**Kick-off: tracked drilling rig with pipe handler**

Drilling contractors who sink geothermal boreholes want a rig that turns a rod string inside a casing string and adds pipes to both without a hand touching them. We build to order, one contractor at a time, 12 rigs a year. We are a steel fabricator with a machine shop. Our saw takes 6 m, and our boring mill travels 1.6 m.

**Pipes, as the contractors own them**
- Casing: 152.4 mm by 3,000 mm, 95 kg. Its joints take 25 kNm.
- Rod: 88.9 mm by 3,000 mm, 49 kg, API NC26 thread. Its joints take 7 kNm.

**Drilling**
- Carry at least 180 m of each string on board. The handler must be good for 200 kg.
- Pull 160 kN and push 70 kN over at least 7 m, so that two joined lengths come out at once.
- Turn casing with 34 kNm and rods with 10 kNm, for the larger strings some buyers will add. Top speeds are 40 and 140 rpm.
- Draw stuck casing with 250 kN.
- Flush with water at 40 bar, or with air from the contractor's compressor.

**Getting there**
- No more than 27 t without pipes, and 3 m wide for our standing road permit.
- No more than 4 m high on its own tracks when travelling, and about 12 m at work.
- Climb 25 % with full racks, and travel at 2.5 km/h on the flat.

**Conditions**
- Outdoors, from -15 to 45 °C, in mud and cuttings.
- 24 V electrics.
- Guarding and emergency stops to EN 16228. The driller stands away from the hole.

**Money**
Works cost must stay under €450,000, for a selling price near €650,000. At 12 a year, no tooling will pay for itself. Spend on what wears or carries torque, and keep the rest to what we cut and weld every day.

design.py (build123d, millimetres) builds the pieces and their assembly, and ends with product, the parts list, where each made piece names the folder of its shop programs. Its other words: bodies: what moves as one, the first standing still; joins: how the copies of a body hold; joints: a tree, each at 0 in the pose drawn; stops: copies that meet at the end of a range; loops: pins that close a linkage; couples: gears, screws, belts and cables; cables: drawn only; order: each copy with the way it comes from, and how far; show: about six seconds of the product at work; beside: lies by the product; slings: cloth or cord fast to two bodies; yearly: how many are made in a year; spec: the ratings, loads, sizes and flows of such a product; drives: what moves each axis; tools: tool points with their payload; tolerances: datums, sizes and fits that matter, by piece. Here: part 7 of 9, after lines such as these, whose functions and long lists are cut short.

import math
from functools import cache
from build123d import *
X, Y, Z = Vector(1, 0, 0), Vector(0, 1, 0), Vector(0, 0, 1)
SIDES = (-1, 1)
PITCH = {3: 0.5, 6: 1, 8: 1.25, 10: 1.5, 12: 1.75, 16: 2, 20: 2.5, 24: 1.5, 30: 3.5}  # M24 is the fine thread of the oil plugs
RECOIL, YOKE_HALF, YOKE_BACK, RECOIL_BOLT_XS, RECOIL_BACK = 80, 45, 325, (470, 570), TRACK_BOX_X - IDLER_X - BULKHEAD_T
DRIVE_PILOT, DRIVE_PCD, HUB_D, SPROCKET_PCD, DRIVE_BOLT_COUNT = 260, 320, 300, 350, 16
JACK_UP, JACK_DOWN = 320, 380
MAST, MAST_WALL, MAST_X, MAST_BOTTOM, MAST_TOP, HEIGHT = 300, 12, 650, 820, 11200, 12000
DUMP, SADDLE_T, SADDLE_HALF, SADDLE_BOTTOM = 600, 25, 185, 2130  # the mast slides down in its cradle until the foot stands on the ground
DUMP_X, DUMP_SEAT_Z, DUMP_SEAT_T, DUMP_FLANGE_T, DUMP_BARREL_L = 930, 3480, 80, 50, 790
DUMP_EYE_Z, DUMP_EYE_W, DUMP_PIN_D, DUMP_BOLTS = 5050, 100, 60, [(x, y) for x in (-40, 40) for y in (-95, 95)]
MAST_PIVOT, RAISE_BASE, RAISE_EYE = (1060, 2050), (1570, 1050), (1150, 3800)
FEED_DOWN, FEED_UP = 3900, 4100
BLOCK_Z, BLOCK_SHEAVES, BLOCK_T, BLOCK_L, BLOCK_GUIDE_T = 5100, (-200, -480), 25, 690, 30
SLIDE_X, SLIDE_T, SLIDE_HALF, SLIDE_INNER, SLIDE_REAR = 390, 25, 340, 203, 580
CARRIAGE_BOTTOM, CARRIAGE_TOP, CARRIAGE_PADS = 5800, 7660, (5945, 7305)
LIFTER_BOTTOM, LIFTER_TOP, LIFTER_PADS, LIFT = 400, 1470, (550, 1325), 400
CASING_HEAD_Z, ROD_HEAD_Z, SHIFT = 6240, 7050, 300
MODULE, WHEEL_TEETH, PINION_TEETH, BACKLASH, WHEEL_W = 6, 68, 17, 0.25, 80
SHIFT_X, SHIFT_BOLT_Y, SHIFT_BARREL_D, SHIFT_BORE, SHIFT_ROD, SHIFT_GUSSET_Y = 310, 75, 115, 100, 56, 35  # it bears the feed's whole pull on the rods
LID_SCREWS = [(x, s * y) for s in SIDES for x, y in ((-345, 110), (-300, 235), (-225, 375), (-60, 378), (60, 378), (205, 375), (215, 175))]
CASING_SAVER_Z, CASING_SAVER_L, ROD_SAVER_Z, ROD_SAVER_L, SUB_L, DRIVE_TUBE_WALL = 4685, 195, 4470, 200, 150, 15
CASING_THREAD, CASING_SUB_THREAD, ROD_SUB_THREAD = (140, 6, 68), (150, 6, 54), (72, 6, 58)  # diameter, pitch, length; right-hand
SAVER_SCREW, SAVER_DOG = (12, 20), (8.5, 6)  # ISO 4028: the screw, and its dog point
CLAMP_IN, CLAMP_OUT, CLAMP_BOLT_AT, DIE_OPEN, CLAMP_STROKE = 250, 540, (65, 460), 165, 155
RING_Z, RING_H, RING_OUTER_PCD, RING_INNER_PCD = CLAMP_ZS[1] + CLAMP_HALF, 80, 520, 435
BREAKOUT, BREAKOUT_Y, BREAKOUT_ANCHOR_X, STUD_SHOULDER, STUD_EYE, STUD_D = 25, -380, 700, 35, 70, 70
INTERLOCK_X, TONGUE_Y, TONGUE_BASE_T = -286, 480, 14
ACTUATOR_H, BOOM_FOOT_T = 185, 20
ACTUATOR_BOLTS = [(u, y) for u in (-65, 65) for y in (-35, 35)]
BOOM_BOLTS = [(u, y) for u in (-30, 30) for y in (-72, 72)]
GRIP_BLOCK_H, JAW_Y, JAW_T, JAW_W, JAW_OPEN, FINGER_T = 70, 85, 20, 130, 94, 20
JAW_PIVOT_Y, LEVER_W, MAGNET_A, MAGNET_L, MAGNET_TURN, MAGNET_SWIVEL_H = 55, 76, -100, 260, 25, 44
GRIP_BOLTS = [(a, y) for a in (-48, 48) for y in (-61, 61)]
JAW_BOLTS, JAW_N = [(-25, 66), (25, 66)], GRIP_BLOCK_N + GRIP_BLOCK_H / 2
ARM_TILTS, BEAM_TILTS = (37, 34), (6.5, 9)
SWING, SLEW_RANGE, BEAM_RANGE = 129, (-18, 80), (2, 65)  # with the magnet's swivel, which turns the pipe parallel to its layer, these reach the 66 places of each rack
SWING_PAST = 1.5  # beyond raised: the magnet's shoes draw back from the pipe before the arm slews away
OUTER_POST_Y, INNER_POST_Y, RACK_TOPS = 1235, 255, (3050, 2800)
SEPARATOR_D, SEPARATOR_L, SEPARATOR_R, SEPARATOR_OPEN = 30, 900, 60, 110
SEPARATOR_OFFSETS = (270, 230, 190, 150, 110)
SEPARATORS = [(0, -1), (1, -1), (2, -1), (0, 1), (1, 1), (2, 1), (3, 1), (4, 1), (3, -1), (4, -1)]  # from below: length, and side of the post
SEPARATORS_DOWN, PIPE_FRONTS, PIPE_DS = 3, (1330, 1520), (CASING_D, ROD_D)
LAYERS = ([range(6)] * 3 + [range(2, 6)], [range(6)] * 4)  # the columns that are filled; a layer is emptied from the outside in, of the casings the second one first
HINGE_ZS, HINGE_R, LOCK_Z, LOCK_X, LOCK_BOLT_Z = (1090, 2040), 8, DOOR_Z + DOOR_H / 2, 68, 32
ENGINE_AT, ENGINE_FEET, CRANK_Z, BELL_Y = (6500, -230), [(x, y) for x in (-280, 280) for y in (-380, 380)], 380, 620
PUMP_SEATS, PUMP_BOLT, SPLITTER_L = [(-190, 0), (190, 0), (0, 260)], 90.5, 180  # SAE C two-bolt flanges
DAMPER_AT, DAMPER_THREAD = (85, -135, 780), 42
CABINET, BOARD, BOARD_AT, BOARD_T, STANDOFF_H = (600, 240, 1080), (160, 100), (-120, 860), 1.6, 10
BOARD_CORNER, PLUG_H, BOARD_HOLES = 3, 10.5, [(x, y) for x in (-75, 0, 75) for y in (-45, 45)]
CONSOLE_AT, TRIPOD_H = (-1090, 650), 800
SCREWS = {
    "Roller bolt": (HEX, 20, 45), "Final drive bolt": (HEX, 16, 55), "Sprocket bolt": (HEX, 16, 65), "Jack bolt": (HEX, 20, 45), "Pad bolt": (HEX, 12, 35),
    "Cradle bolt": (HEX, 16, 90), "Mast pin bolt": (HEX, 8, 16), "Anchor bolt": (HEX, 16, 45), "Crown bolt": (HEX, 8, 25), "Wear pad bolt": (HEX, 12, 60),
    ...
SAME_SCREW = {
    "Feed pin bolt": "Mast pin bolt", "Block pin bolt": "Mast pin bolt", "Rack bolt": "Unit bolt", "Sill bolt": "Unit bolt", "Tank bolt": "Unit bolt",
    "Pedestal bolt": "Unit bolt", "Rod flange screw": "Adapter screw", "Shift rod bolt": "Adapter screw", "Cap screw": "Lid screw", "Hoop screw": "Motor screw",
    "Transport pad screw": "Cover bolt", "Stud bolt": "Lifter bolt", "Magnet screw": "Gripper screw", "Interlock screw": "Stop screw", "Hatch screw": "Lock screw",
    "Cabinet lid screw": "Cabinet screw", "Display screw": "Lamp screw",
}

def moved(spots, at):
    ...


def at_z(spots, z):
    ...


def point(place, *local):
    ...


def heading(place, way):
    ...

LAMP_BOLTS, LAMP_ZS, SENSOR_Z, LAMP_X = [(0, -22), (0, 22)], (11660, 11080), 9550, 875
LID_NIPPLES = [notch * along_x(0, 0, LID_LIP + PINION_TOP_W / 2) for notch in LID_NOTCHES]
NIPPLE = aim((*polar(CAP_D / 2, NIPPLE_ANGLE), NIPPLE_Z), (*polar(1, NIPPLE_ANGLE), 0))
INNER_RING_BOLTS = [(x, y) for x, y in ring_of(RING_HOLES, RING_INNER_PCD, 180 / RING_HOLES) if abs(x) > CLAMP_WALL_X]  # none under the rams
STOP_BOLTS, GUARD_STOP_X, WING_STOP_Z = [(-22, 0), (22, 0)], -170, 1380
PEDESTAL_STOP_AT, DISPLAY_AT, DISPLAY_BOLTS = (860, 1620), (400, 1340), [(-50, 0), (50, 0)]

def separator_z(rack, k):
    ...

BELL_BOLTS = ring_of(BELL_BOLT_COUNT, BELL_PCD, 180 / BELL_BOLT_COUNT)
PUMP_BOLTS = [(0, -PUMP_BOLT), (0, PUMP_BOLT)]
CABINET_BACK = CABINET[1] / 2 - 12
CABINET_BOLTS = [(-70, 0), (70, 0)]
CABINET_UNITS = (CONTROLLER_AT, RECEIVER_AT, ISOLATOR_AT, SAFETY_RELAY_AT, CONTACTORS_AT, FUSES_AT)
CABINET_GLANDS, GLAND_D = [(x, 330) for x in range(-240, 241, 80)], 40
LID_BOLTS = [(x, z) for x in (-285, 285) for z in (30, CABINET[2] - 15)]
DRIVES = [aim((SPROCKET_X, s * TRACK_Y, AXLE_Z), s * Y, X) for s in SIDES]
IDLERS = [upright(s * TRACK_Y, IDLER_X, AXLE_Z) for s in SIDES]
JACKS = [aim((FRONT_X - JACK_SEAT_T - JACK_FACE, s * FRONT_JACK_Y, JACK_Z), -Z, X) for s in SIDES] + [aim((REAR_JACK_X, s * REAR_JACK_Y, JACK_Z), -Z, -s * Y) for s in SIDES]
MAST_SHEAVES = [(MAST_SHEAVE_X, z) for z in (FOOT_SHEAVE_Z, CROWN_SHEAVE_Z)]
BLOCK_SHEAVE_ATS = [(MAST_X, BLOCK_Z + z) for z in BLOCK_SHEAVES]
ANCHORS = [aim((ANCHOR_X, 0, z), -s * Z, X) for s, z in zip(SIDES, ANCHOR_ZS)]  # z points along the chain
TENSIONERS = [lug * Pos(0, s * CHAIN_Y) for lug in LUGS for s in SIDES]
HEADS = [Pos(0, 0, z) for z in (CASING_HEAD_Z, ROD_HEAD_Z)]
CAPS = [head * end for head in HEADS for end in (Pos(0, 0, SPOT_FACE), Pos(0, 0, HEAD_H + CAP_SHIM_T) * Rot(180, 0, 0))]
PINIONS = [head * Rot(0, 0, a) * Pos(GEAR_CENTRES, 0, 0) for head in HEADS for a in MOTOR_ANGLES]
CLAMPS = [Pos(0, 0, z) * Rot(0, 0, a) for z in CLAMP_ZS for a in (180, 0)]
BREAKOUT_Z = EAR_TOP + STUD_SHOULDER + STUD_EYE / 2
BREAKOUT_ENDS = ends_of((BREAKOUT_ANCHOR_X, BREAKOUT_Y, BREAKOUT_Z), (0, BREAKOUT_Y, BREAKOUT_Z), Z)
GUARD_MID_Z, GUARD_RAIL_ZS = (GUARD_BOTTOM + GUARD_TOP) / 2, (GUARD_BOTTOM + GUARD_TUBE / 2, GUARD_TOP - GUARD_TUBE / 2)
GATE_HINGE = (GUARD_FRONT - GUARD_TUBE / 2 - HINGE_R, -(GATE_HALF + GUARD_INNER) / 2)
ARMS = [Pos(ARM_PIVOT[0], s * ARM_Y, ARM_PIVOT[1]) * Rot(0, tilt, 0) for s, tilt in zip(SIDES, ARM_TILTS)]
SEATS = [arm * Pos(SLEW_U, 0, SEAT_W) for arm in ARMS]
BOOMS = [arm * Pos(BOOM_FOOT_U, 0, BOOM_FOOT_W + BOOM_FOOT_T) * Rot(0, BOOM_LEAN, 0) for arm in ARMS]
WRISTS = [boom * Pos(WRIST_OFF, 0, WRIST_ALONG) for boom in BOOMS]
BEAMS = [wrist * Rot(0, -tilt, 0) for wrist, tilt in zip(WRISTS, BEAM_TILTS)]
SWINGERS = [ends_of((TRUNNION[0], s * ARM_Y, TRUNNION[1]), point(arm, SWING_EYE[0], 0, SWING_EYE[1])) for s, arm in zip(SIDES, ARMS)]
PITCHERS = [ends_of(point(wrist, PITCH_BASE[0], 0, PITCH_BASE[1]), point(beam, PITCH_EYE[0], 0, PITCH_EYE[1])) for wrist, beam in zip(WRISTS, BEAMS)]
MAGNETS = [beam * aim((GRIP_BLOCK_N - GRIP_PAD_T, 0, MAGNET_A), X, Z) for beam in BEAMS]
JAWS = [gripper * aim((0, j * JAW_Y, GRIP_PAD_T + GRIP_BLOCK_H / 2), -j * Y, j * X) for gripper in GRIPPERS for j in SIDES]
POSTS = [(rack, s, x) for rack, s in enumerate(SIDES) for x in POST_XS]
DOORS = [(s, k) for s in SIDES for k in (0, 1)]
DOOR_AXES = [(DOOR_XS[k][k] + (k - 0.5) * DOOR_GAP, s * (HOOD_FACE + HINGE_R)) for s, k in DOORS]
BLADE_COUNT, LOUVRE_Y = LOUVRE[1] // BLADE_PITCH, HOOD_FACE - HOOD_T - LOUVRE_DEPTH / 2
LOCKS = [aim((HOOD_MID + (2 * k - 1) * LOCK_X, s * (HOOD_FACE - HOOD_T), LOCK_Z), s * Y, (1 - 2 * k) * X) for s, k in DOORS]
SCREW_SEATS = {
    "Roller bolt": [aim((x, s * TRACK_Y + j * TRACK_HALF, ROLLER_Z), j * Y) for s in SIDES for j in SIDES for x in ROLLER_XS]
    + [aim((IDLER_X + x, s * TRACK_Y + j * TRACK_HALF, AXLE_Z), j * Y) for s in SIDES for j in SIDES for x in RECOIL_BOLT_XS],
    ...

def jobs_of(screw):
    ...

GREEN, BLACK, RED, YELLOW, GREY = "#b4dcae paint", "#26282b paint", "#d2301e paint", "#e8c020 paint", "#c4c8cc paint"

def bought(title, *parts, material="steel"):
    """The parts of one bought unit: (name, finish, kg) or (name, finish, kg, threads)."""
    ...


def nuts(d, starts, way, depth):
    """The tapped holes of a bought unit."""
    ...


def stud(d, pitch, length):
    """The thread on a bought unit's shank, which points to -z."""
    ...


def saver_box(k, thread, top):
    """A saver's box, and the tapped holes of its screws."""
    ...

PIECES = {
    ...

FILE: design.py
    **bought("hydraulic trunnion cylinder 80/45 x 1100, 200 bar, with counterbalance valve and stroke encoder", ("Swing barrel", GREEN, 29), ("Swing rod", "chrome", 21)),
    **bought("hydraulic cylinder 50/30 x 610, 200 bar, with counterbalance valve and stroke encoder", ("Pitch barrel", GREEN, 8.5), ("Pitch rod", "chrome", 5.7)),
    **bought("helical hydraulic rotary actuator 4.4 kNm, 180 degrees, with counterbalance valve and encoder", ("Slew housing", GREEN, 28, nuts(16, at_z(ACTUATOR_BOLTS, 0), Z, 32)),
             ("Slew shaft", GREEN, 15, nuts(16, at_z(BOOM_BOLTS, ACTUATOR_H), -Z, 30))),
    **bought("hydraulic angular gripper cylinder, two levers of 100 degrees, 1.5 kNm each, with lock valve", ("Gripper body", GREEN, 6.6, nuts(10, at_z(GRIP_BOLTS, 0), Z, 18)),
             ("Gripper lever", GREEN, 2, nuts(12, at_z(JAW_BOLTS, 0), Z, 20))),
    **bought("24 V worm-gear servo actuator with encoder, which turns an electro-permanent magnet of 6 kN with shoes for its pipe", ("Casing magnet", GREEN, 7.3), ("Rod magnet", GREEN, 12.7),
             ("Magnet swivel", GREEN, 4.3, nuts(10, at_z(GRIP_BOLTS, 0), Z, 18))),
    # Heads
    **bought("two-speed hydraulic gear motor 920/310 cm3, 3.3 kNm at 250 bar, shaft ISO 14 8 x 46 x 54, with speed pickup", ("Casing motor", GREEN, 52), ("Casing motor shaft", "steel", 3.4)),
    **bought("two-speed hydraulic motor 290/100 cm3, 1.05 kNm at 250 bar, shaft ISO 14 8 x 46 x 54, with speed pickup", ("Rod motor", GREEN, 46), ("Rod motor shaft", "steel", 3.4)),
    **bought("needle roller bearing NA4840 C3, 200 x 250 x 50", ("Needle inner ring", "steel", 2.6), ("Needle outer ring", "steel", 3.3)),
    **bought("cylindrical roller thrust bearing 81144, 220 x 270 x 37", ("Thrust shaft ring", "steel", 2.3), ("Thrust housing ring", "steel", 2.3)),
    **bought("needle roller and angular contact ball bearing NKIA5914, 70 x 100 x 40", ("Pinion inner ring", "steel", 0.45), ("Pinion outer ring", "steel", 0.55)),
    **bought("needle roller bearing NA4914, 70 x 100 x 30, with grease groove and hole", ("Pinion top inner ring", "steel", 0.28), ("Pinion top outer ring", "steel", 0.45)),
    **bought("rotary shaft seal 200 x 250 x 15, double lip", ("Shaft seal", "black rubber", 0.33), material="rubber NBR"),
    **{name: {"bought": f"O-ring {size}", "material": "rubber NBR", "finish": "black rubber", "grams": grams}
       for name, size, grams in (("O-ring", "125 x 3", 4), ("Adapter O-ring", "195 x 3", 6), ("Flange O-ring", "224 x 3", 6), ("Cap O-ring", "272 x 4", 14), ("Lid seal", "715 x 3", 20))},
    **bought("rotary packing 89 x 120 x 15", ("Rod tube seal", "black rubber", 0.1), material="rubber NBR"),
    **bought("rotary packing 170 x 190 x 15", ("Pot seal", "black rubber", 0.12), material="rubber NBR"),
    **bought("saver sub with guide bell for 152.4 casing, 42CrMo4, double-shouldered box 150 x 6 and pin 140 x 6", ("Casing saver", "blackened steel", 20, saver_box(0, CASING_SUB_THREAD, CASING_SAVER_L))),
    **bought("crossover saver sub, box 72 x 6, pin NC26 (2 3/8 inch API IF)", ("Rod saver", "steel", 5, saver_box(1, ROD_SUB_THREAD, ROD_SAVER_L))),
    **bought("set screw with dog point ISO 4028, M12 x 20, 45H, thread lock",
             ("Saver screw", "blackened steel", 0.013, [{"male": True, "d": SAVER_SCREW[0], "pitch": PITCH[SAVER_SCREW[0]], "from": (0, 0, SAVER_SCREW[1] - SAVER_DOG[1]), "to": (0, 0, 0)}])),
    **bought("flushing swivel 40 mm, 100 bar, with torque arm", ("Swivel stem", "steel", 13), ("Swivel body", GREEN, 22)),
    **bought("hydraulic valve block for two rotary heads, 24 V, with a torque relief for each, set to its string", ("Head valve block", GREEN, 30)),
    **bought("long-radius pipe bend 100 x 8 with straight end", ("Discharge elbow", GREEN, 13.6)),
    **bought("slewing bearing 390 x 560 x 80, with 16 and 12 holes for M16 and four dowel holes in each ring", ("Breakout outer ring", BLACK, 30), ("Breakout inner ring", BLACK, 34, nuts(16, at_z(INNER_RING_BOLTS, RING_H), -Z, 30))),
    "Hose carrier": {"bought": "energy chain 330 x 150, radius 340", "material": "PA6", "finish": "#b8c0c8 plastic", "grams": 5300, "flexible": True},
    **bought("weld-on bulkhead with seven hose couplings, for the end of the energy chain", ("Hose bulkhead", "steel", 4.2)),
    # Guard, housing and fittings
    **bought("welded wire mesh 40 x 40 x 4, side panel", ("Side mesh", BLACK, 6)),
    **bought("welded wire mesh 40 x 40 x 4, gate panel", ("Gate mesh", BLACK, 7.2)),
    **bought("welded wire mesh 40 x 40 x 4, strip", ("Wing mesh", BLACK, 0.6)),
    **bought("weld-on hinge 100 mm, three knuckles", ("Hinge pin leaf", GREEN, 0.15), ("Hinge middle leaf", GREEN, 0.09)),
    **bought("steel hose strap 30 x 2", ("Hose strap", "zinc steel", 0.33)),
    **bought("blanking plug for a 40 mm hole", ("Roof plug", "white plastic", 0.015), material="rubber NBR"),
    **bought("safety interlock switch with guard locking 1000 N, spring locked, 24 V", ("Gate interlock", "red plastic", 0.45, nuts(6, at_z(STOP_BOLTS, 0), Z, 14)),
             ("Gate tongue", "steel", 0.2, nuts(6, at_z(STOP_BOLTS, 0), Z, TONGUE_BASE_T))),
    **bought("quarter-turn cam lock with detent", ("Lock body", "black plastic", 0.35, nuts(6, [(0, s * LOCK_BOLT_Z, 0) for s in SIDES], -Z, 12)), ("Lock cam", "blackened steel", 0.25)),
    **bought("weld-in filler neck 100 x 95 with breather cap", ("Oil filler", BLACK, 2.5)),
    **bought("weld-in filler neck 100 x 530 with locking cap", ("Fuel filler", BLACK, 7.5)),
    **bought("weld-in tank-top return filter, 10 um, 700 l/min", ("Return filter", BLACK, 22), material="steel"),
    **bought("weld-in hose fitting, 8 mm bore", ("Fuel fitting", GREEN, 0.6)),
    **bought("weld-in suction flange, 100 mm bore", ("Suction fitting", GREEN, 0.9)),
    # Power pack
    **bought("six-cylinder turbodiesel 6.7 l, 205 kW, Stage V, with fan, starter and alternator 24 V 100 A",
             ("Engine", "#3c4046 paint", 720, nuts(10, [(x, BELL_Y, CRANK_Z + z) for x, z in BELL_BOLTS], -Y, 30))),
    **bought("pump drive gearbox, SAE 3 to three SAE C", ("Pump splitter", BLACK, 190, nuts(16, at_z([spot for at in PUMP_SEATS for spot in moved(PUMP_BOLTS, at)], SPLITTER_L), -Z, 30))),
    **bought("axial piston pump 100 cm3, 350 bar, load sensing", ("Pump", BLACK, 58)),
    **bought("combined cooler for water, charge air and oil, with shroud for a 700 fan", ("Cooler", BLACK, 260), material="aluminium"),
    **bought("lagged exhaust unit with particle filter and SCR catalyst", ("Exhaust unit", "stainless steel", 110), material="stainless steel"),
    **bought("urea tank 30 l with dosing pump", ("Urea tank", "white plastic", 36), material="HDPE"),
    **bought("starter battery 12 V 110 Ah in its tray", ("Battery", "black plastic", 34), material="PP"),
    **bought("proportional valve bank, eight sections, with a pressure limiter for each work port and CAN module 24 V 10 A", ("Valve bank", "#3c4046 paint", 60)),
    **bought("four-piston water pump 80 l/min, 40 bar, with hydraulic motor and suction strainer",
             ("Water pump", GREEN, 300, [{"male": False, "d": DAMPER_THREAD, "pitch": 2, "from": DAMPER_AT, "to": Vector(DAMPER_AT) - 40 * Z}])),
    **bought("pulsation damper 2 l, 50 bar, M42 x 2", ("Pulsation damper", GREY, 12, stud(DAMPER_THREAD, 2, 30))),
    **bought("foam pump 34 l/min, 38 bar, with hydraulic motor", ("Foam pump", GREEN, 70)),
    **bought("air line lubricator 2 inch, 35 bar", ("Line lubricator", "stainless steel", 24)),
    **bought("air inlet valve 2 inch, 35 bar, 24 V, with union for the compressor's hose", ("Air valve", GREEN, 22)),
    **bought("flushing manifold 2 inch, 40 bar, with three check valves and relief valve", ("Flushing manifold", GREEN, 60)),
    # Controls
    **bought("steel enclosure 600 x 240 x 1080, IP66, with mounting plate", ("Cabinet lid", GREY, 10),
             ("Cabinet", GREY, 75, nuts(6, [(x, -CABINET[1] / 2, z) for x, z in LID_BOLTS], Y, 20) + nuts(3, [(x, CABINET_BACK - STANDOFF_H, z) for x, z in moved(BOARD_HOLES, BOARD_AT)], Y, STANDOFF_H)
              + nuts(6, [(x, CABINET_BACK, z) for at in CABINET_UNITS for x, z in moved(CABINET_BOLTS, at)], Y, 12)
              + [{"male": False, "d": GLAND_D, "pitch": 1.5, "from": (x, CABINET[1] / 2, z), "to": (x, CABINET_BACK, z)} for x, z in CABINET_GLANDS])),
    **bought("cable gland M40 x 1.5 with multi-hole insert", ("Cable gland", "black plastic", 0.04, stud(GLAND_D, 1.5, 11)), material="PA6"),
    **bought("mobile machine controller 24 V, CAN, 32 proportional outputs", ("Controller", "black plastic", 1.6), material="aluminium"),
    **bought("radio receiver 24 V, CAN, with two stop relays and aerial socket", ("Radio receiver", "yellow plastic", 1.1), material="PC"),
    **bought("puck aerial with M16 stud, IP67", ("Aerial", "white plastic", 0.12, stud(16, PITCH[16], 22)), material="PC"),
    **bought("battery isolator 24 V 250 A with fuse 60 A, extension shaft and lockable knob with IP66 lid seal", ("Isolator", "red plastic", 1.3), material="PA6"),
    **bought("two-channel safety relay 24 V with feedback loop, EN ISO 13849 PL e", ("Safety relay", "yellow plastic", 0.9), material="PC"),
    **bought("two contactors 24 V 40 A in series, with mirror contacts", ("Contactor pair", "black plastic", 1.4), material="PA6"),
    **bought("fuse block 24 V, eight ways, with minus bar", ("Fuse block", "black plastic", 0.7), material="PA6"),
    **bought("emergency stop station 24 V 3 A, two contacts", ("Stop box", "yellow plastic", 0.3, nuts(6, at_z(STOP_BOLTS, 0), Z, 15)), ("Emergency stop button", "red plastic", 0.05), material="PC"),
    **bought("display 7 inch, 24 V, CAN, in its hood", ("Display", GREEN, 5, nuts(8, at_z(DISPLAY_BOLTS, 0), Z, 20)), material="aluminium"),
    **bought("LED work lamp 24 V 30 W", ("Work lamp", BLACK, 1.3, nuts(8, at_z(LAMP_BOLTS, 0), Z, 15)), material="aluminium"),
    **bought("two-axis inclinometer 24 V, CAN", ("Inclinometer", BLACK, 0.5, nuts(8, at_z(LAMP_BOLTS, 0), Z, 15)), material="aluminium"),
    **bought("radio remote control", ("Console", "black plastic", 5, nuts(16, [(0, 0, 0)], Z, 20)), material="PC"),
    **bought("tripod with M16 stud", ("Tripod", "aluminium", 9, [{"male": True, "d": 16, "pitch": 2, "from": (0, 0, TRIPOD_H), "to": (0, 0, TRIPOD_H + 16)}]), material="aluminium"),
    "Casing": {"bought": "drill casing 152.4 x 3000, with double-shouldered 42CrMo4 ends 140 x 6", "material": "steel", "finish": "#8c5526 paint", "grams": 95000, "prop": True},
    "Drill rod": {"bought": "drill rod 88.9 x 3000, 2 3/8 inch API IF", "material": "steel", "finish": "#8c5526 paint", "grams": 49000, "prop": True},
}


# ---------------------------------------------------------------- bodies

def the(listing, unit=0):
    """Copies by name: "Keeper*4" is Keeper-1 to Keeper-4, and for unit 1 the next four."""
    names = []
    for item in listing.split(", "):
        name, _, count = item.partition("*")
        names += [one(name, unit * int(count or 1) + k) for k in range(int(count or 1))]
    return names


def one(name, unit=0):
    piece = SAME_SCREW.get(name, name)
    earlier = jobs_of(piece)[:jobs_of(piece).index(name)]
    return f"{piece}-{sum(len(SCREW_SEATS[job]) for job in earlier) + unit + 1}"


HANDS, STRINGS, CORNERS = ("near", "far"), ("casing", "rod"), ("front near", "front far", "rear near", "rear far")
CLAMP_NAMES = [f"{level} {hand} jaw" for level in ("casing", "rod", "breakout") for hand in HANDS]
DOOR_NAMES = [f"{hand} {end} door" for hand in HANDS for end in ("front", "rear")]
DOOR_SWINGS = (169, 182, 161, 196)
DOOR_COPIES = ["Hatch door-1", "Louvred door-1", "Plain door-1", "Louvred door-2"]
LOUVRES = [the(f"Louvre strip*2, Louvre blade*{BLADE_COUNT}", k) for k in (0, 1)]
DOOR_PARTS = [the("Hatch, Hatch screw*2, Hatch nut*2") + the("Hinge pin leaf*2, Hinge middle leaf*2", 5), LOUVRES[0], [], LOUVRES[1]]
SEPARATOR_NAMES = [f"{string} {end} separator" for string in STRINGS for end in ("front", "rear")]
SEPARATOR_COPIES, SEPARATOR_SWINGS = the("Separator A*8")[1::2], (156, 154)  # outward, until the bar hangs against the sill
SHEAVE_NAMES = ("foot sheave", "crown sheave", "upper block sheave", "lower block sheave")
SHOE_SET = "Wear pad*4, Pad shim*4, Pad packer*4, Wear pad bolt*8, Keeper*4, Keeper bolt*16"
HEAD_SET = ("Head base, Head wall, Head lid, Lid dowel*4, Lid screw*14, Guide bush*4, Bearing cap*2, Cap screw*12, Needle outer ring*2, Thrust housing ring*2, Shaft seal*2, "
            "Pinion outer ring*3, Pinion top outer ring*3, Motor screw*12, Oil plug, Breather, Sight glass, Lid seal, Cap shim, Cap O-ring*2, O-ring*3, Grease nipple*2")
PINION_NIPPLES = [the("Grease nipple*10")[first:first + 3] for first in (4, 7)]
SPINDLE_SET = "Spindle, Wheel key*2, Gear wheel, Needle inner ring*2, Thrust shaft ring*2"
DRIVE_DOWELS, TUBE_DOWELS = (the("Drive dowel*8"), the("Drive dowel*4", 2)), the("Drive dowel*6", 2)
RING_DOWELS = [the("Drive dowel*26")[first:first + 4] for first in (18, 22)]


def motor(head, k):
    """The case and the shaft of one of a head's three motors."""
    name = f"{STRINGS[head].title()} motor"
    return [one(name, k), one(name + " shaft", k)]


def fingers(jaw):
    return the("Casing finger*2", jaw) if jaw < 4 else the("Rod finger*2", jaw - 4)


BODIES = {
    "frame": the("Main beam*2"),
    **{f"{hand} sprocket": the("Travel hub, Sprocket, Sprocket bolt*16", k) for k, hand in enumerate(HANDS)},
    **{f"{hand} idler": the("Idler wheel", k) for k, hand in enumerate(HANDS)},
    **{f"{hand} idler yoke": the("Idler yoke", k) for k, hand in enumerate(HANDS)},
    **{f"{corner} jack": the("Jack ram, Jack pad, Pad bolt*2", k) for k, corner in enumerate(CORNERS)},
    "cradle": the("Cradle base, Cradle cheek*2, Raise lug*2, Cradle rib, Cradle gusset*18, Dump seat, Cradle boss, Mast bush*2, Raise rod pin, Dump gib*6, Cradle bolt*40, Dump barrel")
    + the("Mast pin bolt", 2) + the("Hose stay*2", 1),
    "mast": the("Mast tube*2, Mast rail*4, Mast saddle, Mast doubler, Chain guide*2, Dump lug*2, Dump pin, Foot cheek*2, Mast foot, Crown cheek*2, Crown back, Crown cover, Crown bolt*4, Feed stop*4, "
                "Hose bracket, Hose strap*2, Lamp bracket*3, Work lamp*2, Inclinometer, Lamp screw*6, Sheave spacer*4, Sheave pin*3, Sheave inner ring*4, Anchor block*2, Chain anchor*4, "
                "Anchor dowel*8, Anchor bolt*8, Feed pin bolt*3, Feed barrel, Lower trough, Upper trough, Trough stay*4, Hose bulkhead, Carrier screw*2, Carrier nut*2, Lifter barrel*2, Lifter bolt*4") + the("Mast pin bolt", 3),
    "dump rod": the("Dump rod"),
    "raise barrels": the("Raise barrel*2"),
    "raise rods": the("Raise rod*2"),
    "block": the("Feed rod, Block plate*2, Block guide, Block pin*3, Block pin bolt*3") + the("Sheave inner ring*4", 1),
    **{name: the("Mast sheave, Sheave outer ring*2", k) for k, name in enumerate(SHEAVE_NAMES[:2])},
    **{name: the("Block sheave", k) + the("Sheave outer ring*2", 2 + k) for k, name in enumerate(SHEAVE_NAMES[2:])},
    "carriage": the("Carriage plate, Carriage side*2, Chain lug*2, Chain tensioner*4, Tensioner nut*8, Head bracket*4, Bracket gusset*4, Shift gusset*2, Hose shelf, Shelf gusset, Hose hoop, Guide upright, Hose guide, Guide cheek, Hose carrier, Head valve block, "
                    "Head valve screw*2, Guide rod*2, End cap*4, Guide rod bolt*4, Shift barrel, Shift bolt*2, Casing motor*3, Pot, Pot lid, Outlet flange, Discharge elbow, Discharge cup, "
                    "Pot holder, Pot foot, Pot shim, Pot bolt*4, Pot seal*2, Pot cover*2, Cover bolt*12") + the(SHOE_SET) + the(HEAD_SET) + PINION_NIPPLES[0] + the("Hose bulkhead, Carrier screw*2, Carrier nut*2", 1),
    "rod head": the(HEAD_SET, 1) + PINION_NIPPLES[1] + the("Rod motor*3, Head hoop, Hoop foot*2, Hoop screw*4, Swivel body, Swivel arm screw*2, Shift rod, Shift rod bolt"),
    "casing spindle": the(SPINDLE_SET) + DRIVE_DOWELS[0] + TUBE_DOWELS + the("Casing adapter, Adapter screw*12, Casing flange, Casing flange bolt*12, Port tube, Casing drive tube, Casing sub, Casing saver, "
                                                                             "Saver screw*6, Adapter O-ring, Flange O-ring, Rod gland, Rod tube seal, Gland cover") + the("O-ring", 6),
    "rod spindle": the(SPINDLE_SET, 1) + DRIVE_DOWELS[1] + the("Rod flange, Rod flange screw*4, Rod drive tube, Rod sub, Rod saver, Swivel stem, Swivel screw*4") + the("O-ring*3", 2)[1:] + the("Saver screw*10")[6:],
    **{f"{string} pinion {k + 1}": the("Pinion, Pinion inner ring, Pinion top inner ring", 3 * head + k) + motor(head, k)[1:] for head, string in enumerate(STRINGS) for k in range(3)},
    "lifter": the("Lifter plate, Lifter side*2, Lifter ear*2, Guard stay*2, Lifter rod*2, Lifter rod bolt*2, Clamp plate*4, Clamp wall*8, Clamp web*4, Clamp cylinder*4, Clamp shim*8, Clamp bolt*16, Clamp key*8, Clamp key screw*16, Breakout outer ring, "
                  "Outer ring screw*16, Breakout stud, Stud bolt, Guard post*2, Guard rear post*2, Guard low rail*2, Guard top rail*2, Side mesh*2, Guard bolt*4, Gate stop, Gate interlock, Interlock screw*2, Wing post, "
                  "Wing rail*2, Wing mesh, Stop box*2, Emergency stop button*2, Stop screw*4") + RING_DOWELS[0] + the(SHOE_SET, 1) + the("End cap", 4) + the("Hinge pin leaf*2", 4),
    "breakout clamp": the("Breakout plate*2, Breakout inner ring, Inner ring screw*12") + the("Clamp wall*4, Clamp cylinder*2, Clamp shim*4, Clamp bolt*8, Clamp key*4, Clamp key screw*8", 2)
    + RING_DOWELS[1] + the("Breakout stud, Stud bolt", 1) + the("End cap", 5),
    "breakout barrel": the("Breakout barrel"),
    "breakout rod": the("Breakout rod"),
    **{name: the("Clamp ram, Clamp die*3, Die screw*2", k) for k, name in enumerate(CLAMP_NAMES)},
    "gate": the("Guard post*2, Interlock screw*2", 1) + the("Gate rail*2, Gate mesh, Gate tongue") + the("Hinge middle leaf*2", 4),
    **{name: [SEPARATOR_COPIES[post], *the("Spring washer, Separator bolt", len(POSTS) * SEPARATORS_DOWN + post)] for post, name in enumerate(SEPARATOR_NAMES)},
    **{name: [DOOR_COPIES[k]] + the("Hinge middle leaf*2, Lock body, Lock screw*2", k) + DOOR_PARTS[k] for k, name in enumerate(DOOR_NAMES)},
    **{name + " lock": the("Lock cam", k) for k, name in enumerate(DOOR_NAMES)},
}

for k, string in enumerate(STRINGS):
    pin_bolts = the("Arm pin bolt*7", k)
    BODIES |= {
        f"{string} arm": the("Arm plate*2, Arm box, Arm boss, Swing bush*2, Actuator seat, Slew housing, Actuator screw*4, Elbow pin", k) + pin_bolts[3:4],
        f"{string} swing barrel": the("Swing barrel", k),
        f"{string} swing rod": the("Swing rod", k),
        f"{string} boom": the("Slew shaft, Boom foot, Boom screw*4, Boom, Boom cover, Wrist fork*2, Pitch lug*2, Wrist pin, Pitch base pin", k) + pin_bolts[4:6],
        f"{string} pitch barrel": the("Pitch barrel", k),
        f"{string} pitch rod": the("Pitch rod", k),
        f"{string} beam": the("Gripper beam, Beam cheek*2, Wrist boss, Wrist bush, Pitch rod pin, Gripper pad*2, Gripper body*2, Gripper screw*8, Magnet screw*4", k) + pin_bolts[6:]
        + [one("Gripper pad", 4 + k), one("Magnet swivel", k)],
        f"{string} magnet": [one(string.title() + " magnet"), ("Casing-1", "Drill rod-1")[k]],  # the pipe stays with the magnet when the jaws open
        **{f"{string} gripper jaw {j + 1}": the("Gripper lever, Jaw frame, Jaw screw*2", 4 * k + j) + fingers(4 * k + j) for j in range(4)},
    }


# ---------------------------------------------------------------- welds and press fits

def paired(how, many, few):
    """Each of the first copies to its own of the second, in even shares."""
    many, few = (the(names) if isinstance(names, str) else names for names in (many, few))
    return [[name, few[k * len(few) // len(many)], how] for k, name in enumerate(many)]


def weld(many, few):
    return paired("weld", many, few)


def press(many, few):
    return paired("press", many, few)


def weld_all(these, those, unit=0):
    """Each of the first copies to all of the second."""
    these, those = (the(names, unit) if isinstance(names, str) else names for names in (these, those))
    return [[a, b, "weld"] for a in these for b in those]


DECKS, CROSS_MEMBERS, HOOD_POSTS = the("Front deck, Rack deck, Middle deck, Tank deck, Tail deck"), the("Front beam, Tower bearer*2, Cross member*7"), the("Hood post*6")
OUTER_POSTS, INNER_POSTS, TABS = the("Casing outer post*2, Rod outer post*2"), the("Casing inner post*2, Rod inner post*2"), the("Foot tab*22")
TANK_SHELLS = [["Tank bottom-1", "Fuel tank top-1"], ["Tank bottom-2", "Oil tank top-1"]]
TANK_FITTINGS = ("Fuel filler, Fuel fitting*2", "Oil filler, Return filter, Suction fitting")
JOINS = [
    # Frame and tracks
    *weld_all("Front beam, Tower bearer*2, Cross member*8, Axle beam*2", "Main beam*2"), *(j for k, deck in enumerate(DECKS) for j in weld_all([deck], CROSS_MEMBERS[2 * k:2 * k + 3])),
    *weld_all("Front skirt*2", DECKS[:2]), *weld_all("Middle skirt*2", DECKS[2:3]), *weld_all("Rear skirt*2", DECKS[3:]), *weld("Tail plate, Tail hoop", "Tail deck"),
    *weld_all(the("Track plate*4")[1::2], "Axle beam*2"), *weld("Track plate*4", "Track box*2"), *weld("Drive plate*2", the("Track plate*4")[1::2]), *weld("Drive rib*4", "Drive plate*2"), *weld("Chain skid*4", "Track box*2"),
    *weld("Lashing ring*4", the("Track plate*4")[::2]), *weld("Jack seat*4", "Front beam, Front beam, Main beam*2"),
    *weld("Yoke guide*8", "Track plate*4"), *weld("Track bulkhead*2", "Track box*2"), *weld("Track plate*4", "Track bulkhead*2"), *weld("Track plate*4", "Recoil roof*2"),
    *weld("Tower plate*2, Tower web", "Front deck"), *weld("Tower plate*2", "Tower web"), *weld("Mast rest*2, Beam diaphragm*4", "Front beam"), *weld("Hose stay*2", "Tower plate*2"),
    *weld(the("Transport post*2") + ["Cross member-8"], "Middle deck"), *weld("Transport post*2", "Transport tie"), *weld("Transport cap*2", "Transport post*2"),
    # Cradle, mast and feed
    *weld("Cradle cheek*2, Raise lug*2, Cradle rib, Dump seat", "Cradle base"), *weld_all("Cradle rib, Dump seat, Cradle boss", "Cradle cheek*2"), *weld("Raise lug*2", "Cradle cheek*2"),
    *weld(the("Cradle gusset*18") + the("Hose stay*2", 1), "Cradle base"), *weld("Cradle gusset*18", [one(name, k) for k in (0, 1) for name in ("Cradle cheek", "Cradle cheek", "Raise lug")]),
    *weld_all("Dump seat", "Raise lug*2"), *press("Mast bush*2", "Cradle boss"), *press("Sheave outer ring*4", "Mast sheave*2"), *press("Anchor dowel*8", "Anchor block*2"),
    *weld("Mast tube", ["Mast tube-2"]), *weld("Mast rail*4", "Mast tube*2"), *weld("Mast rail*4", "Foot cheek*2, Crown cheek*2"), *weld("Foot cheek*2, Crown cheek*2", "Mast tube*2"),
    *weld("Mast saddle, Mast doubler, Feed stop*2, Chain guide*2", "Mast tube"), *weld("Mast saddle, Dump lug*2", "Mast doubler"), *weld("Feed stop*4", "Mast rail*4"), *weld("Foot cheek*2", "Mast foot"), *weld("Crown cheek*2", "Crown back"), *weld(the("Feed stop*2", 1), "Crown cheek*2"),
    *weld("Dump lug*2", "Hose strap"), *weld(["Hose strap-2"], "Hose bracket"), *weld(the("Hose bracket") + the("Lamp bracket*3")[1:] + the("Trough stay*4"), ["Mast tube-2"]), *weld("Lamp bracket", "Crown cheek"), *weld("Trough stay*4", "Lower trough, Upper trough"),
    *weld("Block plate*2", "Block guide"), *press(the("Sheave outer ring*4", 1), "Block sheave*2"),
    # Carriage and heads
    *weld("Carriage side*2, Chain lug*2, Head bracket*4, Bracket gusset*4, Shift gusset*2", "Carriage plate"), *weld("Bracket gusset*4", the("Head bracket*4")[::2]), *weld("Shift gusset*2", ["Head bracket-2"]),
    *weld("Hose shelf, Shelf gusset, Guide upright", "Carriage side"), *weld("Shelf gusset, Hose hoop", "Hose shelf"),
    *weld("Guide upright, Guide cheek", "Hose guide"), *weld("Hose bulkhead*2", "Lower trough, Hose guide"), *weld("Head wall*2", "Head base*2"), *weld("Hoop foot*2", "Head hoop"), *press("Lid dowel*8", "Head wall*2"),
    *press("Guide bush*8", the("Head base, Head lid") + the("Head base, Head lid", 1)), *press("Pinion outer ring*6", "Head base*2"), *press("Pinion inner ring*6", "Pinion*6"),
    *press("Pinion top outer ring*6", "Head lid*2"), *press("Pinion top inner ring*6", "Pinion*6"),
    *(j for name in ("Needle outer ring", "Shaft seal", "Cap O-ring") for j in press(name + "*4", "Bearing cap*4")),
    *(j for listing in ("Needle inner ring*4", "Thrust shaft ring*4", "Gear wheel*2") for j in press(listing, "Spindle*2")),
    *(j for k, dowels in enumerate(DRIVE_DOWELS) for j in press(dowels, [one("Spindle", k)])), *press(TUBE_DOWELS, "Casing adapter"),
    *weld("Casing flange", "Port tube"), *weld("Port tube, Casing sub", "Casing drive tube"), *weld("Rod flange, Rod sub", "Rod drive tube"), *weld("Pot lid, Outlet flange, Pot holder", "Pot"),
    *weld("Outlet flange, Discharge cup", "Discharge elbow"), *weld("Pot foot", "Pot holder"), *press("Pot seal*2", "Pot, Pot lid"), *press("Rod tube seal", "Rod gland"),
    # Lifter and guard
    *weld("Lifter side*2, Lifter ear*2, Guard stay*2, Clamp plate*4", "Lifter plate"), *weld("Lifter ear*2", "Lifter side*2"), *weld("Breakout stud*2", ["Lifter ear-1", "Breakout plate-2"]),
    *(j for k in (0, 1) for j in weld_all("Clamp wall*4, Clamp web*2", "Clamp plate*2", k)), *weld("Clamp web*4", "Lifter plate"), *weld_all(the("Clamp wall*4", 2), "Breakout plate*2"),
    *press(RING_DOWELS[0], ["Clamp plate-4"]), *press(RING_DOWELS[1], "Breakout plate"),
    *(j for k in (0, 1) for j in weld_all("Guard low rail, Guard top rail", "Guard post, Guard rear post, Side mesh", k)), *weld_all("Gate rail*2", the("Guard post*2", 1) + the("Gate mesh")),
    *weld("Gate stop", ["Guard low rail-2"]), *weld_all("Wing rail*2", ["Guard post-2", "Wing post-1", "Wing mesh-1"]),
    *weld("Hinge pin leaf*10", [HOOD_POSTS[k] for k in (0, 2, 3, 5)] + ["Guard post-1"]), *weld("Hinge middle leaf*10", DOOR_COPIES + ["Guard post-3"]),
    *weld(the("Hinge pin leaf*2", 5), "Hatch door"), *weld(the("Hinge middle leaf*2", 5), "Hatch"),
    # Arms
    *weld("Pedestal plate*4", "Pedestal base*2"), *weld("Pedestal plate*4", "Pedestal back*2"), *weld("Pedestal rib*2", the("Pedestal plate*4")[::3]), *weld("Pedestal cross rib*4", the("Pedestal plate*4")[::3]),
    *(j for k in (0, 1) for j in weld_all("Arm plate*2", "Arm box, Arm boss, Actuator seat", k) + weld_all("Boom foot, Boom cover, Wrist fork*2, Pitch lug*2", "Boom", k)
      + weld_all("Beam cheek*2", "Gripper beam, Wrist boss", k)),
    *press("Swing bush*4", "Arm boss*2"), *press("Wrist bush*2", "Wrist boss*2"), *weld("Gripper pad*4", "Gripper beam*2"), *weld(the("Gripper pad*2", 2), "Gripper beam*2"),
    *weld("Casing finger*8, Rod finger*8", "Jaw frame*8"),
    # Racks
    *weld(OUTER_POSTS, "Rack bearer*4"), *weld(INNER_POSTS, "Rack bearer*4"), *weld(OUTER_POSTS, "Rack sill*2"), *weld(OUTER_POSTS, "Sill end*4"), *weld("Sill tail*2", the("Sill end*4")[1::2]),
    *weld("Post gusset*4", OUTER_POSTS), *weld("Post gusset*4", "Rack sill*2"), *weld("Sill ring*4", "Rack sill*2"), *weld("Rod guide", "Rod outer post"), *weld("Front wall", "Front deck"),
    *weld(TABS[:12], "Rack bearer*4, Casing wall, Rod wall"), *weld("Wall panel, Wall rib", "Casing wall, Rod wall"), *weld("Rod wall panel", "Rod wall"),
    # Housing and tanks
    *weld(HOOD_POSTS, "Hood sill*2"), *weld(HOOD_POSTS, "Hood rail*2"), *weld_all("Hood end rail*2, Hood middle rail", "Hood rail*2"), *weld(HOOD_POSTS[::3], "Hood front"),
    *weld(HOOD_POSTS[2::3], "Hood rear"), *weld("Intake hood, Intake end*2, Grab rail", "Rear roof"), *weld("Intake end*2", "Intake hood"),
    *(j for k, parts in enumerate(LOUVRES) for j in weld_all(parts[:2], [one("Louvred door", k), *parts[2:]])), *weld("Duct side*2", "Hood sill"), *weld("Duct side*2", "Duct top"),
    *weld(TABS[20:], "Heat shield"), *press("Roof plug", "Front roof"), *press(the("Roof plug*5")[1:], "Rear roof"),
    *paired("crimp", "Rivet nut*8", ["Hood end rail-1", "Hood middle rail-1", "Hood middle rail-1", "Hood end rail-2"]),  # set with a pulling tool
    *(j for k, shells in enumerate(TANK_SHELLS) for j in weld_all(the("Tank end*2", k), shells) + weld_all(shells[:1] + the(TANK_FITTINGS[k]), shells[1:])), *weld(TABS[12:20], sum(TANK_SHELLS, [])),
]


# ---------------------------------------------------------------- joints and drives

def hinge(name, on, at, axis, span=None, moves=None, **more):
    return {"name": name, "type": "hinge", "on": on, "moves": moves or name, "at": Vector(at), "axis": axis, **({"range": list(span)} if span else {}), **more}


def slide(name, on, at, axis, span, moves=None, **more):
    return {"name": name, "type": "slide", "on": on, "moves": moves or name, "at": Vector(at), "axis": axis, "range": list(span), **more}


def drive(joint, by, rated, peak, speed):
    """The tracks have parking brakes and the spindles none."""
    return {"joint": joint, "by": by, "rated": rated, "peak": peak, "speed": speed, "brake": "spindle" not in joint}


def side_view(x, z, y=0):
    return Vector(x, y, z)


def jaws(k, opening):
    return {f"{STRINGS[k]} gripper jaw {j + 1}": opening for j in range(4)}


def worked_by(joint, barrel_body, rod_body, base, eye):
    """The joints of the cylinder that works a hinge, and the pin that closes their loop."""
    pivot, (low, high) = Axis(joint["at"], joint["axis"]), joint["range"]
    strokes = [(point(Pos(Vertex(eye).rotate(pivot, low + (high - low) * k / 20).center()), 0, 0, 0) - base).length - (eye - base).length for k in range(21)]
    JOINTS.extend([joint, hinge(barrel_body, joint["on"], base, joint["axis"]), slide(rod_body, barrel_body, base, (eye - base).normalized(), (math.floor(min(strokes)), math.ceil(max(strokes))))])
    LOOPS.append({"between": [rod_body, joint["moves"]], "at": eye, "axis": joint["axis"]})


JOINTS, LOOPS, DRIVEN, COUPLES = [], [], [], []

for k, hand in enumerate(HANDS):
    JOINTS += [hinge(f"{hand} track", "frame", DRIVES[k].position, Y, moves=f"{hand} sprocket"), hinge(f"{hand} idler", f"{hand} idler yoke", IDLERS[k].position, Y),
               slide(f"{hand} idler yoke", "frame", IDLERS[k].position, X, (0, RECOIL), holds_by=the("Recoil unit, Idler yoke", k))]
    COUPLES += [{"follows": f"{hand} idler", "drive": f"{hand} track", "between": the("Idler wheel, Sprocket", k), "belt": one("Track chain", k)}]
    DRIVEN += [drive(f"{hand} track", the("Travel motor, Travel hub", k), 24000, 30000, 170)]
for k, corner in enumerate(CORNERS):
    JOINTS += [slide(f"{corner} jack", "frame", JACKS[k].position, Z, (-JACK_DOWN, JACK_UP))]
    DRIVEN += [drive(f"{corner} jack", the("Jack barrel, Jack ram", k), 200000, 280000, 50)]

worked_by(hinge("mast raise", "frame", side_view(*MAST_PIVOT), Y, (0, 90), "cradle"), "raise barrels", "raise rods", side_view(*RAISE_BASE), side_view(*RAISE_EYE))
JOINTS += [slide(name, "cradle", (DUMP_X, 0, DUMP_EYE_Z), Z, (-DUMP, 0), body) for name, body in (("mast dump", "mast"), ("dump rod", "dump rod"))]
LOOPS += [{"between": ["dump rod", "mast"], "at": (DUMP_X, 0, DUMP_EYE_Z), "axis": Y}]
JOINTS += [slide("feed", "mast", (SLIDE_X, 0, CARRIAGE_BOTTOM), Z, (-FEED_DOWN, FEED_UP), "carriage"), slide("block", "mast", (MAST_X, 0, BLOCK_Z), Z, (-FEED_UP / 2, FEED_DOWN / 2)),
           slide("head shift", "carriage", (SHIFT_X, 0, ROD_HEAD_Z), Z, (0, SHIFT), "rod head"), slide("casing lifter", "mast", (SLIDE_X, 0, LIFTER_BOTTOM), Z, (0, LIFT), "lifter")]
JOINTS += [hinge(name, "mast", side_view(*at), Y) for name, at in zip(SHEAVE_NAMES, MAST_SHEAVES)]
JOINTS += [hinge(name, "block", side_view(*at), Y) for name, at in zip(SHEAVE_NAMES[2:], BLOCK_SHEAVE_ATS)]
COUPLES += [{"follows": "block", "drive": "feed", "ratio": -0.5, "cable": True}]
DRIVEN += [drive("mast raise", the("Raise barrel, Raise rod"), 1090000, 1190000, 1.3),  # both cylinders at 320 and 350 bar, with the mast lying; near upright they give a third of that, and need less
           drive("mast dump", the("Dump barrel, Dump rod"), 235000, 300000, 60),  # upward, at 250 and 320 bar
           drive("feed", the("Feed barrel, Feed rod"), 180000, 200000, 400),  # upward; 80 kN downward
           drive("head shift", the("Shift barrel, Shift rod"), 180000, 200000, 100),  # upward, at 230 and 255 bar, as much as the feed
           drive("casing lifter", the("Lifter barrel, Lifter rod"), 300000, 390000, 40)]  # both cylinders; the mast's foot stands on the ground while they pull
for head, string in enumerate(STRINGS):
    JOINTS += [hinge(f"{string} spindle", ("carriage", "rod head")[head], HEADS[head].position, Z)]
    DRIVEN += [drive(f"{string} spindle", motor(head, 0), *((38000, 39600, 276), (12000, 12600, 960))[head])]  # all three motors; the torque in first speed, the speed in second
    for k in range(3):
        JOINTS += [hinge(f"{string} pinion {k + 1}", ("carriage", "rod head")[head], PINIONS[3 * head + k].position, Z)]
        COUPLES += [{"follows": f"{string} pinion {k + 1}", "drive": f"{string} spindle", "ratio": -WHEEL_TEETH / PINION_TEETH, "between": [one("Pinion", 3 * head + k), one("Gear wheel", head)]}]

worked_by(hinge("breakout", "lifter", (0, 0, BREAKOUT_Z), Z, (-BREAKOUT, 0), "breakout clamp"), "breakout barrel", "breakout rod", *(end.position for end in BREAKOUT_ENDS))
DRIVEN += [drive("breakout", the("Breakout barrel, Breakout rod"), 54000, 59000, 15)]  # it breaks a joint as the cylinder pulls
for k, name in enumerate(CLAMP_NAMES):
    JOINTS += [slide(name, "lifter" if k < 4 else "breakout clamp", CLAMPS[k].position, heading(CLAMPS[k], -Y), (0, CLAMP_STROKE))]
    DRIVEN += [drive(name, the("Clamp cylinder, Clamp ram", k), 390000, 430000, 80)]  # at 320 and 350 bar; in the toothed vees they hold 46 kNm on a casing

for k, string in enumerate(STRINGS):
    worked_by(hinge(f"{string} arm swing", "frame", ARMS[k].position, Y, (-SWING_PAST - ARM_TILTS[k], SWING - ARM_TILTS[k]), f"{string} arm"), f"{string} swing barrel", f"{string} swing rod",
              *(end.position for end in SWINGERS[k]))
    JOINTS += [hinge(f"{string} arm slew", f"{string} arm", SEATS[k].position, heading(SEATS[k], -SIDES[k] * Z), SLEW_RANGE, f"{string} boom")]
    worked_by(hinge(f"{string} beam pitch", f"{string} boom", WRISTS[k].position, -Y, [a - BEAM_TILTS[k] for a in BEAM_RANGE], f"{string} beam"), f"{string} pitch barrel", f"{string} pitch rod",
              *(end.position for end in PITCHERS[k]))
    DRIVEN += [drive(f"{string} arm swing", the("Swing barrel, Swing rod", k), 12000, 14800, 20), drive(f"{string} arm slew", the("Slew housing, Slew shaft", k), 3600, 4400, 30),
               drive(f"{string} beam pitch", the("Pitch barrel, Pitch rod", k), 2400, 3000, 20)]  # swing and pitch: pulling, at the cylinder's shortest lever
    JOINTS += [hinge(f"{string} magnet swivel", f"{string} beam", MAGNETS[k].position, heading(MAGNETS[k], Z), (-MAGNET_TURN, MAGNET_TURN), f"{string} magnet", after=jaws(k, JAW_OPEN))]
    DRIVEN += [drive(f"{string} magnet swivel", [one("Magnet swivel", k), one(string.title() + " magnet")], 200, 300, 6)]
    for j in range(4):
        jaw = JAWS[4 * k + j]
        JOINTS += [hinge(f"{string} gripper jaw {j + 1}", f"{string} beam", point(jaw, 0, 0, JAW_Y - JAW_PIVOT_Y), heading(jaw, -X), (0, JAW_OPEN))]
        DRIVEN += [drive(f"{string} gripper jaw {j + 1}", [one("Gripper body", 2 * k + j // 2), one("Gripper lever", 4 * k + j)], 1200, 1500, 60)]

JOINTS += [hinge("gate", "lifter", (*GATE_HINGE, GUARD_MID_Z), Z, (0, 200), holds_by=the("Gate interlock, Gate tongue"))]
for post, (rack, s, x) in enumerate(POSTS):
    JOINTS += [hinge(SEPARATOR_NAMES[post], "frame", (x, s * OUTER_POST_Y, separator_z(rack, SEPARATORS_DOWN)), -s * X, (-SEPARATOR_OPEN, SEPARATOR_SWINGS[rack]),
                     holds_by=[SEPARATOR_COPIES[post], OUTER_POSTS[post]])]
for k, name in enumerate(DOOR_NAMES):
    s, end = DOORS[k]
    JOINTS += [hinge(name, "frame", (*DOOR_AXES[k], LOCK_Z), s * (1 - 2 * end) * Z, (0, DOOR_SWINGS[k]), after={name + " lock": 90}, holds_by="hand"),
               hinge(name + " lock", name, LOCKS[k].position, Y, (0, 90), holds_by=the("Lock body, Lock cam", k))]

STOPPED = [{"joint": "mast raise", "at": 0, "between": ["Foot cheek-1", "Mast rest-1"]},
           {"joint": "mast raise", "at": 90, "between": ["Mast doubler-1", "Transport pad-1"]},  # the closed cylinders' valves hold it down there
           {"joint": "feed", "at": -FEED_DOWN, "between": ["Keeper-1", "Feed stop-1"]}, {"joint": "feed", "at": FEED_UP, "between": ["Keeper-2", "Feed stop-3"]}]


# ---------------------------------------------------------------- order of assembly

def put(names, way=Z, travel=400, unit=0):
    """Copies that don't touch each other, or the parts of one bought unit."""
    return [{"put": the(names, unit) if isinstance(names, str) else names, "from": way, "travel": travel}]


def in_turn(names, way=Z, travel=400, unit=0):
    return [step for name in (the(names, unit) if isinstance(names, str) else names) for step in put([name], way, travel)]


def sides(listing, travel=400, unit=0, across=Y):
    """Pairs of copies, each from its own side."""
    names = the(listing, unit)
    return put(names[::2], -across, travel) + put(names[1::2], across, travel)


def tighten(name, count=None, unit=0, travel=None, steps=put):
    """Screws, each along its axis: all of that name, or the unit's share of them."""
    seats = SCREW_SEATS[name]
    first, ways = unit * (count or 0), {}
    for k in range(first, first + (count or len(seats))):
        ways.setdefault(tuple(round(c, 6) + 0.0 for c in heading(seats[k], Z)), []).append(one(name, k))
    return [step for way, names in ways.items() for step in steps(names, way, travel or SCREWS[SAME_SCREW.get(name, name)][2] + 5)]


def group(name, steps, way=Z, travel=400):
    return [{"group": name, "steps": steps}, *put(["@" + name], way, travel)]


def track_steps(k):
    out, (outer, inner) = SIDES[k] * Y, the("Track plate*2", k)
    steps = [*in_turn([inner, one("Track box", k), outer], out), *put("Drive plate", X, 700, k), *put("Drive rib*2", -out, 150, k), *put("Chain skid*2", Z, 100, k), *put("Lashing ring*2", out, 100, k),
             *put("Track bulkhead", Z, 400, k), *put("Yoke guide*4", -X, 400, k), *put("Recoil roof", Z, 100, k), *put("Track roller*10", -Z, 200, k), *tighten("Roller bolt", 20, k),
             *put("Recoil unit, Idler yoke, Idler wheel", -X, 900, k), *tighten("Roller bolt", 4, 10 + k), *put("Grease cover", out, 50, k), *tighten("Cover bolt", 2, 6 + k),
             *put("Travel motor, Travel hub", out, 700, k), *tighten("Final drive bolt", DRIVE_BOLT_COUNT, k, 200), *put("Sprocket", out, 400, k), *tighten("Sprocket bolt", DRIVE_BOLT_COUNT, k)]
    return [*group(f"track frame {k + 1}", steps, -Z, 700), {"put": the("Track chain", k), "in_place": "wound"}]  # laid round open, and pinned


def tank_steps(k):
    tabs = TABS[12 + 4 * k:16 + 4 * k]
    fittings = the(TANK_FITTINGS[k])
    return group(f"tank {k + 1}", [*in_turn(TANK_SHELLS[k], Z, 900), *sides("Tank end*2", 100, k), *put(fittings[:1 + k], Z, 450), *put(fittings[1 + k:], X, 50),
                                   *put(tabs[:2], -X, 100), *put(tabs[2:], X, 100)], Z, 1200)


def rack_steps(k):
    out, name = SIDES[k] * Y, ("Casing", "Drill rod")[k]
    steps = [*put("Rack bearer*2", Z, 400, k), *put(OUTER_POSTS[2 * k:2 * k + 2] + INNER_POSTS[2 * k:2 * k + 2]), *put("Rack sill, Sill end*2", out, 100, k), *put("Sill tail", out, 100, k),
             *put("Post gusset*2, Sill ring*2", out, 100, k), *(put("Rod guide") if k else []), *put(TABS[4 * k:4 * k + 4], X, 100), *tighten("Rack bolt", 4, k)]
    pipe, used = 2, [0] * len(SEPARATOR_OFFSETS)
    for level, (size, way) in enumerate(SEPARATORS):
        if level < len(LAYERS[k]):
            steps += put([f"{name}-{pipe + j}" for j in range(len(LAYERS[k][level]))], Z, 2200)
            pipe += len(LAYERS[k][level])
        steps += put([f"Separator {'ABCDE'[size]}-{2 * post + used[size] + 1}" for post in (2 * k, 2 * k + 1)], way * X, 100)
        steps += put("Spring washer*2", -way * X, 20, 2 * level + k) + tighten("Separator bolt", 2, 2 * level + k)
        used[size] += 1
    return steps


def bearings(listing, first, ways, travel):
    """Both rings of a bearing go in together, under a sleeve that presses on both."""
    return [step for j, way in enumerate(ways) for step in put(listing, way, travel, first + j)]


def head_steps(k):
    """The needle bearings and the seals are pressed in last, from outside."""
    def cap(j, way):
        steps = [*put("Bearing cap", Z, 100, j), *put("Cap O-ring", -way, 60, j), *put("Grease nipple", heading(CAPS[j] * NIPPLE, Z), 20, j)]
        return group(f"cap {j + 1}", steps, way, 200) + tighten("Cap screw", 6, j)

    spindle = [*put("Spindle", Z, 100, k), *sides("Wheel key*2", 50, k, -X), *put("Gear wheel", Z, 300, k), *bearings("Thrust housing ring, Thrust shaft ring", 2 * k, (-Z, Z), 150),
               *put(DRIVE_DOWELS[k], -Z, 50)]
    return [*in_turn("Head base, Head wall", Z, 400, k), *put("Guide bush*2", -Z, 100, 2 * k), *bearings("Pinion outer ring, Pinion inner ring", 3 * k, [Z] * 3, 300), *cap(2 * k, -Z),
            *group(f"spindle {k + 1}", spindle, Z, 450), *put("Pinion*3", Z, 300, k), *put("Lid dowel*4", Z, 50, k), *group(f"lid {k + 1}", in_turn("Head lid, Lid seal", -Z, 50, k), Z, 200),
            *put("Guide bush*2", Z, 100, 2 * k + 1), *tighten("Lid screw", len(LID_SCREWS), k), *bearings("Pinion top outer ring, Pinion top inner ring", 3 * k, [Z] * 3, 60), *put("Cap shim", Z, 100, k),
            *cap(2 * k + 1, Z), *bearings("Needle outer ring, Needle inner ring", 2 * k, (-Z, Z), 130), *sides("Shaft seal*2", 100, k, Z), *put("O-ring*3", Z, 20, k),
            *(step for j in range(3) for step in put(motor(k, j), Z, 200)), *tighten("Motor screw", 12, k), *put("Oil plug", -Z, 50, k), *put("Breather", Z, 50, k), *put("Sight glass", Y, 50, k),
            *(step for name, nipple in zip(PINION_NIPPLES[k], LID_NIPPLES) for step in put([name], heading(nipple, Z), 20))]


def anchor_steps(k, path):
    return [{"group": f"anchor {k + 1}", "steps": [*put("Anchor block", Z, 100, k), *put("Chain anchor*2", heading(ANCHORS[k], Z), 100, k)]}, {"put": [f"@anchor {k + 1}"], "path": path},
            *tighten("Anchor bolt", 4, k), *sides("Anchor dowel*4", 60, k)]


def tensioner_steps(k):
    way, (lock_nut, nut) = heading(TENSIONERS[k], Z), the("Tensioner nut*2", k)
    return group(f"tensioner {k + 1}", put("Chain tensioner", Z, 100, k) + put([lock_nut], -way, 200), way, 200) + put([nut], -way, 100)


def sheave_unit(name, k, way, travel):
    return group(f"{name.lower()} {k + 1}", put(name, Z, 100, k) + bearings("Sheave outer ring, Sheave inner ring", 2 * k + 4 * (name == "Block sheave"), (-Y, Y), 100), way, travel)


def sheave_steps(k, way):
    return [*put("Sheave spacer*2", way, 500, k), *sheave_unit("Mast sheave", k, way, 500), *put("Sheave pin", -Y, 320, k), *tighten("Feed pin bolt", 1, k)]


def clamp_unit(k):
    steps = [*put("Clamp cylinder, Clamp ram", Z, 100, k), *in_turn("Clamp die*3", Z, 150, k), *tighten("Die screw", 2, k)]
    return group(f"clamp {k + 1}", steps, SIDES[k % 2] * Y, 450) + put("Clamp shim*2", SIDES[k % 2] * Y, 300, k)


def guard_side(k):
    steps = [*put("Guard low rail", Z, 100, k), *put("Guard post", -X, 100, k), *put("Guard rear post", X, 100, k), *put("Guard top rail", Z, 100, k), *put("Side mesh", Y, 100, k)]
    if k:
        steps += [*put("Gate stop", -Y, 100), *put("Wing rail*2", Y, 100), *put("Wing post", -X, 100), *put("Wing mesh", Y, 100)]
    return group(f"guard side {k + 1}", steps, -X, 1300) + tighten("Guard bolt", 2, k, steps=in_turn)


def door_steps(k, out):
    """The lock goes in from behind, before the roof is on."""
    lock = {"put": the("Lock body, Lock cam", k), "path": [-110 * out, heading(LOCKS[k], -X) * 40, 900 * Z]}
    steps = put([DOOR_COPIES[k]])
    if k == 0:
        steps += [*put("Hatch", out, 100), *tighten("Hatch screw"), *put("Hatch nut*2", -out, 20), *(step for j in (10, 11) for step in put("Hinge pin leaf, Hinge middle leaf", out, 100, j))]
    elif k % 2:
        steps += put(DOOR_PARTS[k][:2], -out, 100) + put(DOOR_PARTS[k][2:], -out, 100)
    door = group(DOOR_NAMES[k], steps, out) if DOOR_PARTS[k] else put([DOOR_COPIES[k]], out)
    return [*door, lock, *tighten("Lock screw", 2, k), *(step for j in (2 * k, 2 * k + 1) for step in put("Hinge pin leaf, Hinge middle leaf", out, 100, j))]


def pedestal_steps(k):
    return [*in_turn("Pedestal base", Z, 400, k), *put("Pedestal plate*2", Z, 400, k), *put("Pedestal back", X, 400, k), *in_turn("Pedestal rib, Pedestal cross rib*2", SIDES[k] * Y, 100, k),
            *tighten("Pedestal bolt", 6, k, steps=in_turn)]


def arm_steps(k):
    up, along, front, pipe_way = heading(ARMS[k], Z), heading(BOOMS[k], Z), heading(WRISTS[k], X), heading(BEAMS[k], X)
    arm = [*put("Arm box", Z, 100, k), *sides("Arm plate*2", 100, k), *put("Arm boss", Y, 300, k), *sides("Swing bush*2", 100, k), *put("Actuator seat", up, 100, k),
           *put("Slew housing, Slew shaft", up, 100, k), *tighten("Actuator screw", 4, k)]
    boom = [*put("Boom foot", up, 100, k), *put("Boom", along, 100, k), *put("Boom cover", -front, 100, k), *sides("Wrist fork*2, Pitch lug*2", 100, k)]
    beam = [*put("Gripper beam", Z, 100, k), *sides("Beam cheek*2", 100, k), *in_turn("Wrist boss, Wrist bush", Y, 200, k), *put(the("Gripper pad*2", k) + [one("Gripper pad", 4 + k)], pipe_way, 100),
            *put([one("Magnet swivel", k), one(STRINGS[k].title() + " magnet")], pipe_way, 200), *tighten("Magnet screw", 4, k)]
    for g in (2 * k, 2 * k + 1):
        beam += put("Gripper body, Gripper lever*2", pipe_way, 200, g) + tighten("Gripper screw", 4, g)
        for j in (2 * g, 2 * g + 1):
            beam += group(f"jaw {j + 1}", put("Jaw frame", Z, 100, j) + put(fingers(j), heading(JAWS[j], Z), 100), heading(JAWS[j], -Z), 100) + tighten("Jaw screw", 2, j)
    return [*put("Swing barrel, Swing rod", Z, 900, k), *sides("Trunnion pin*2", 100, k), *group(f"arm {k + 1}", arm, up), *put("Swing pin, Elbow pin", -Y, 250, k), *group(f"boom {k + 1}", boom, up), *tighten("Boom screw", 4, k),
            *put("Pitch barrel, Pitch rod", front, 300, k), *group(f"beam {k + 1}", beam, front), *put("Wrist pin, Pitch base pin, Pitch rod pin", -Y, 200, k), *tighten("Arm pin bolt", 7, k),
            *put([("Casing-1", "Drill rod-1")[k]], heading(BEAMS[k], Z), 2600)]


# The pieces of a weldment come in here one by one; in the shop each weldment is welded, bored and painted before anything is fitted to it
ORDER = [
    # Frame, tracks and jacks
    *put("Front beam"), *sides("Beam diaphragm*2", 300), *sides("Beam diaphragm*2", 50, 1), *put("Main beam*2", X), *put("Tower bearer*2, Cross member*8"), *put("Axle beam*2", -Z), *in_turn(DECKS), *put("Tail plate", -Z, 100),
    *sides("Front skirt*2"), *sides("Middle skirt*2"), *sides("Rear skirt*2"), *put("Tower plate*2"), *put("Tower web, Mast rest*2", -X), *put("Tail hoop"), *put("Jack seat*4", -Z),
    *sides("Hose stay*2", 100), *put("Transport post*2"), *put("Transport tie, Transport cap*2"), *put("Transport pad*2"), *tighten("Transport pad screw"),
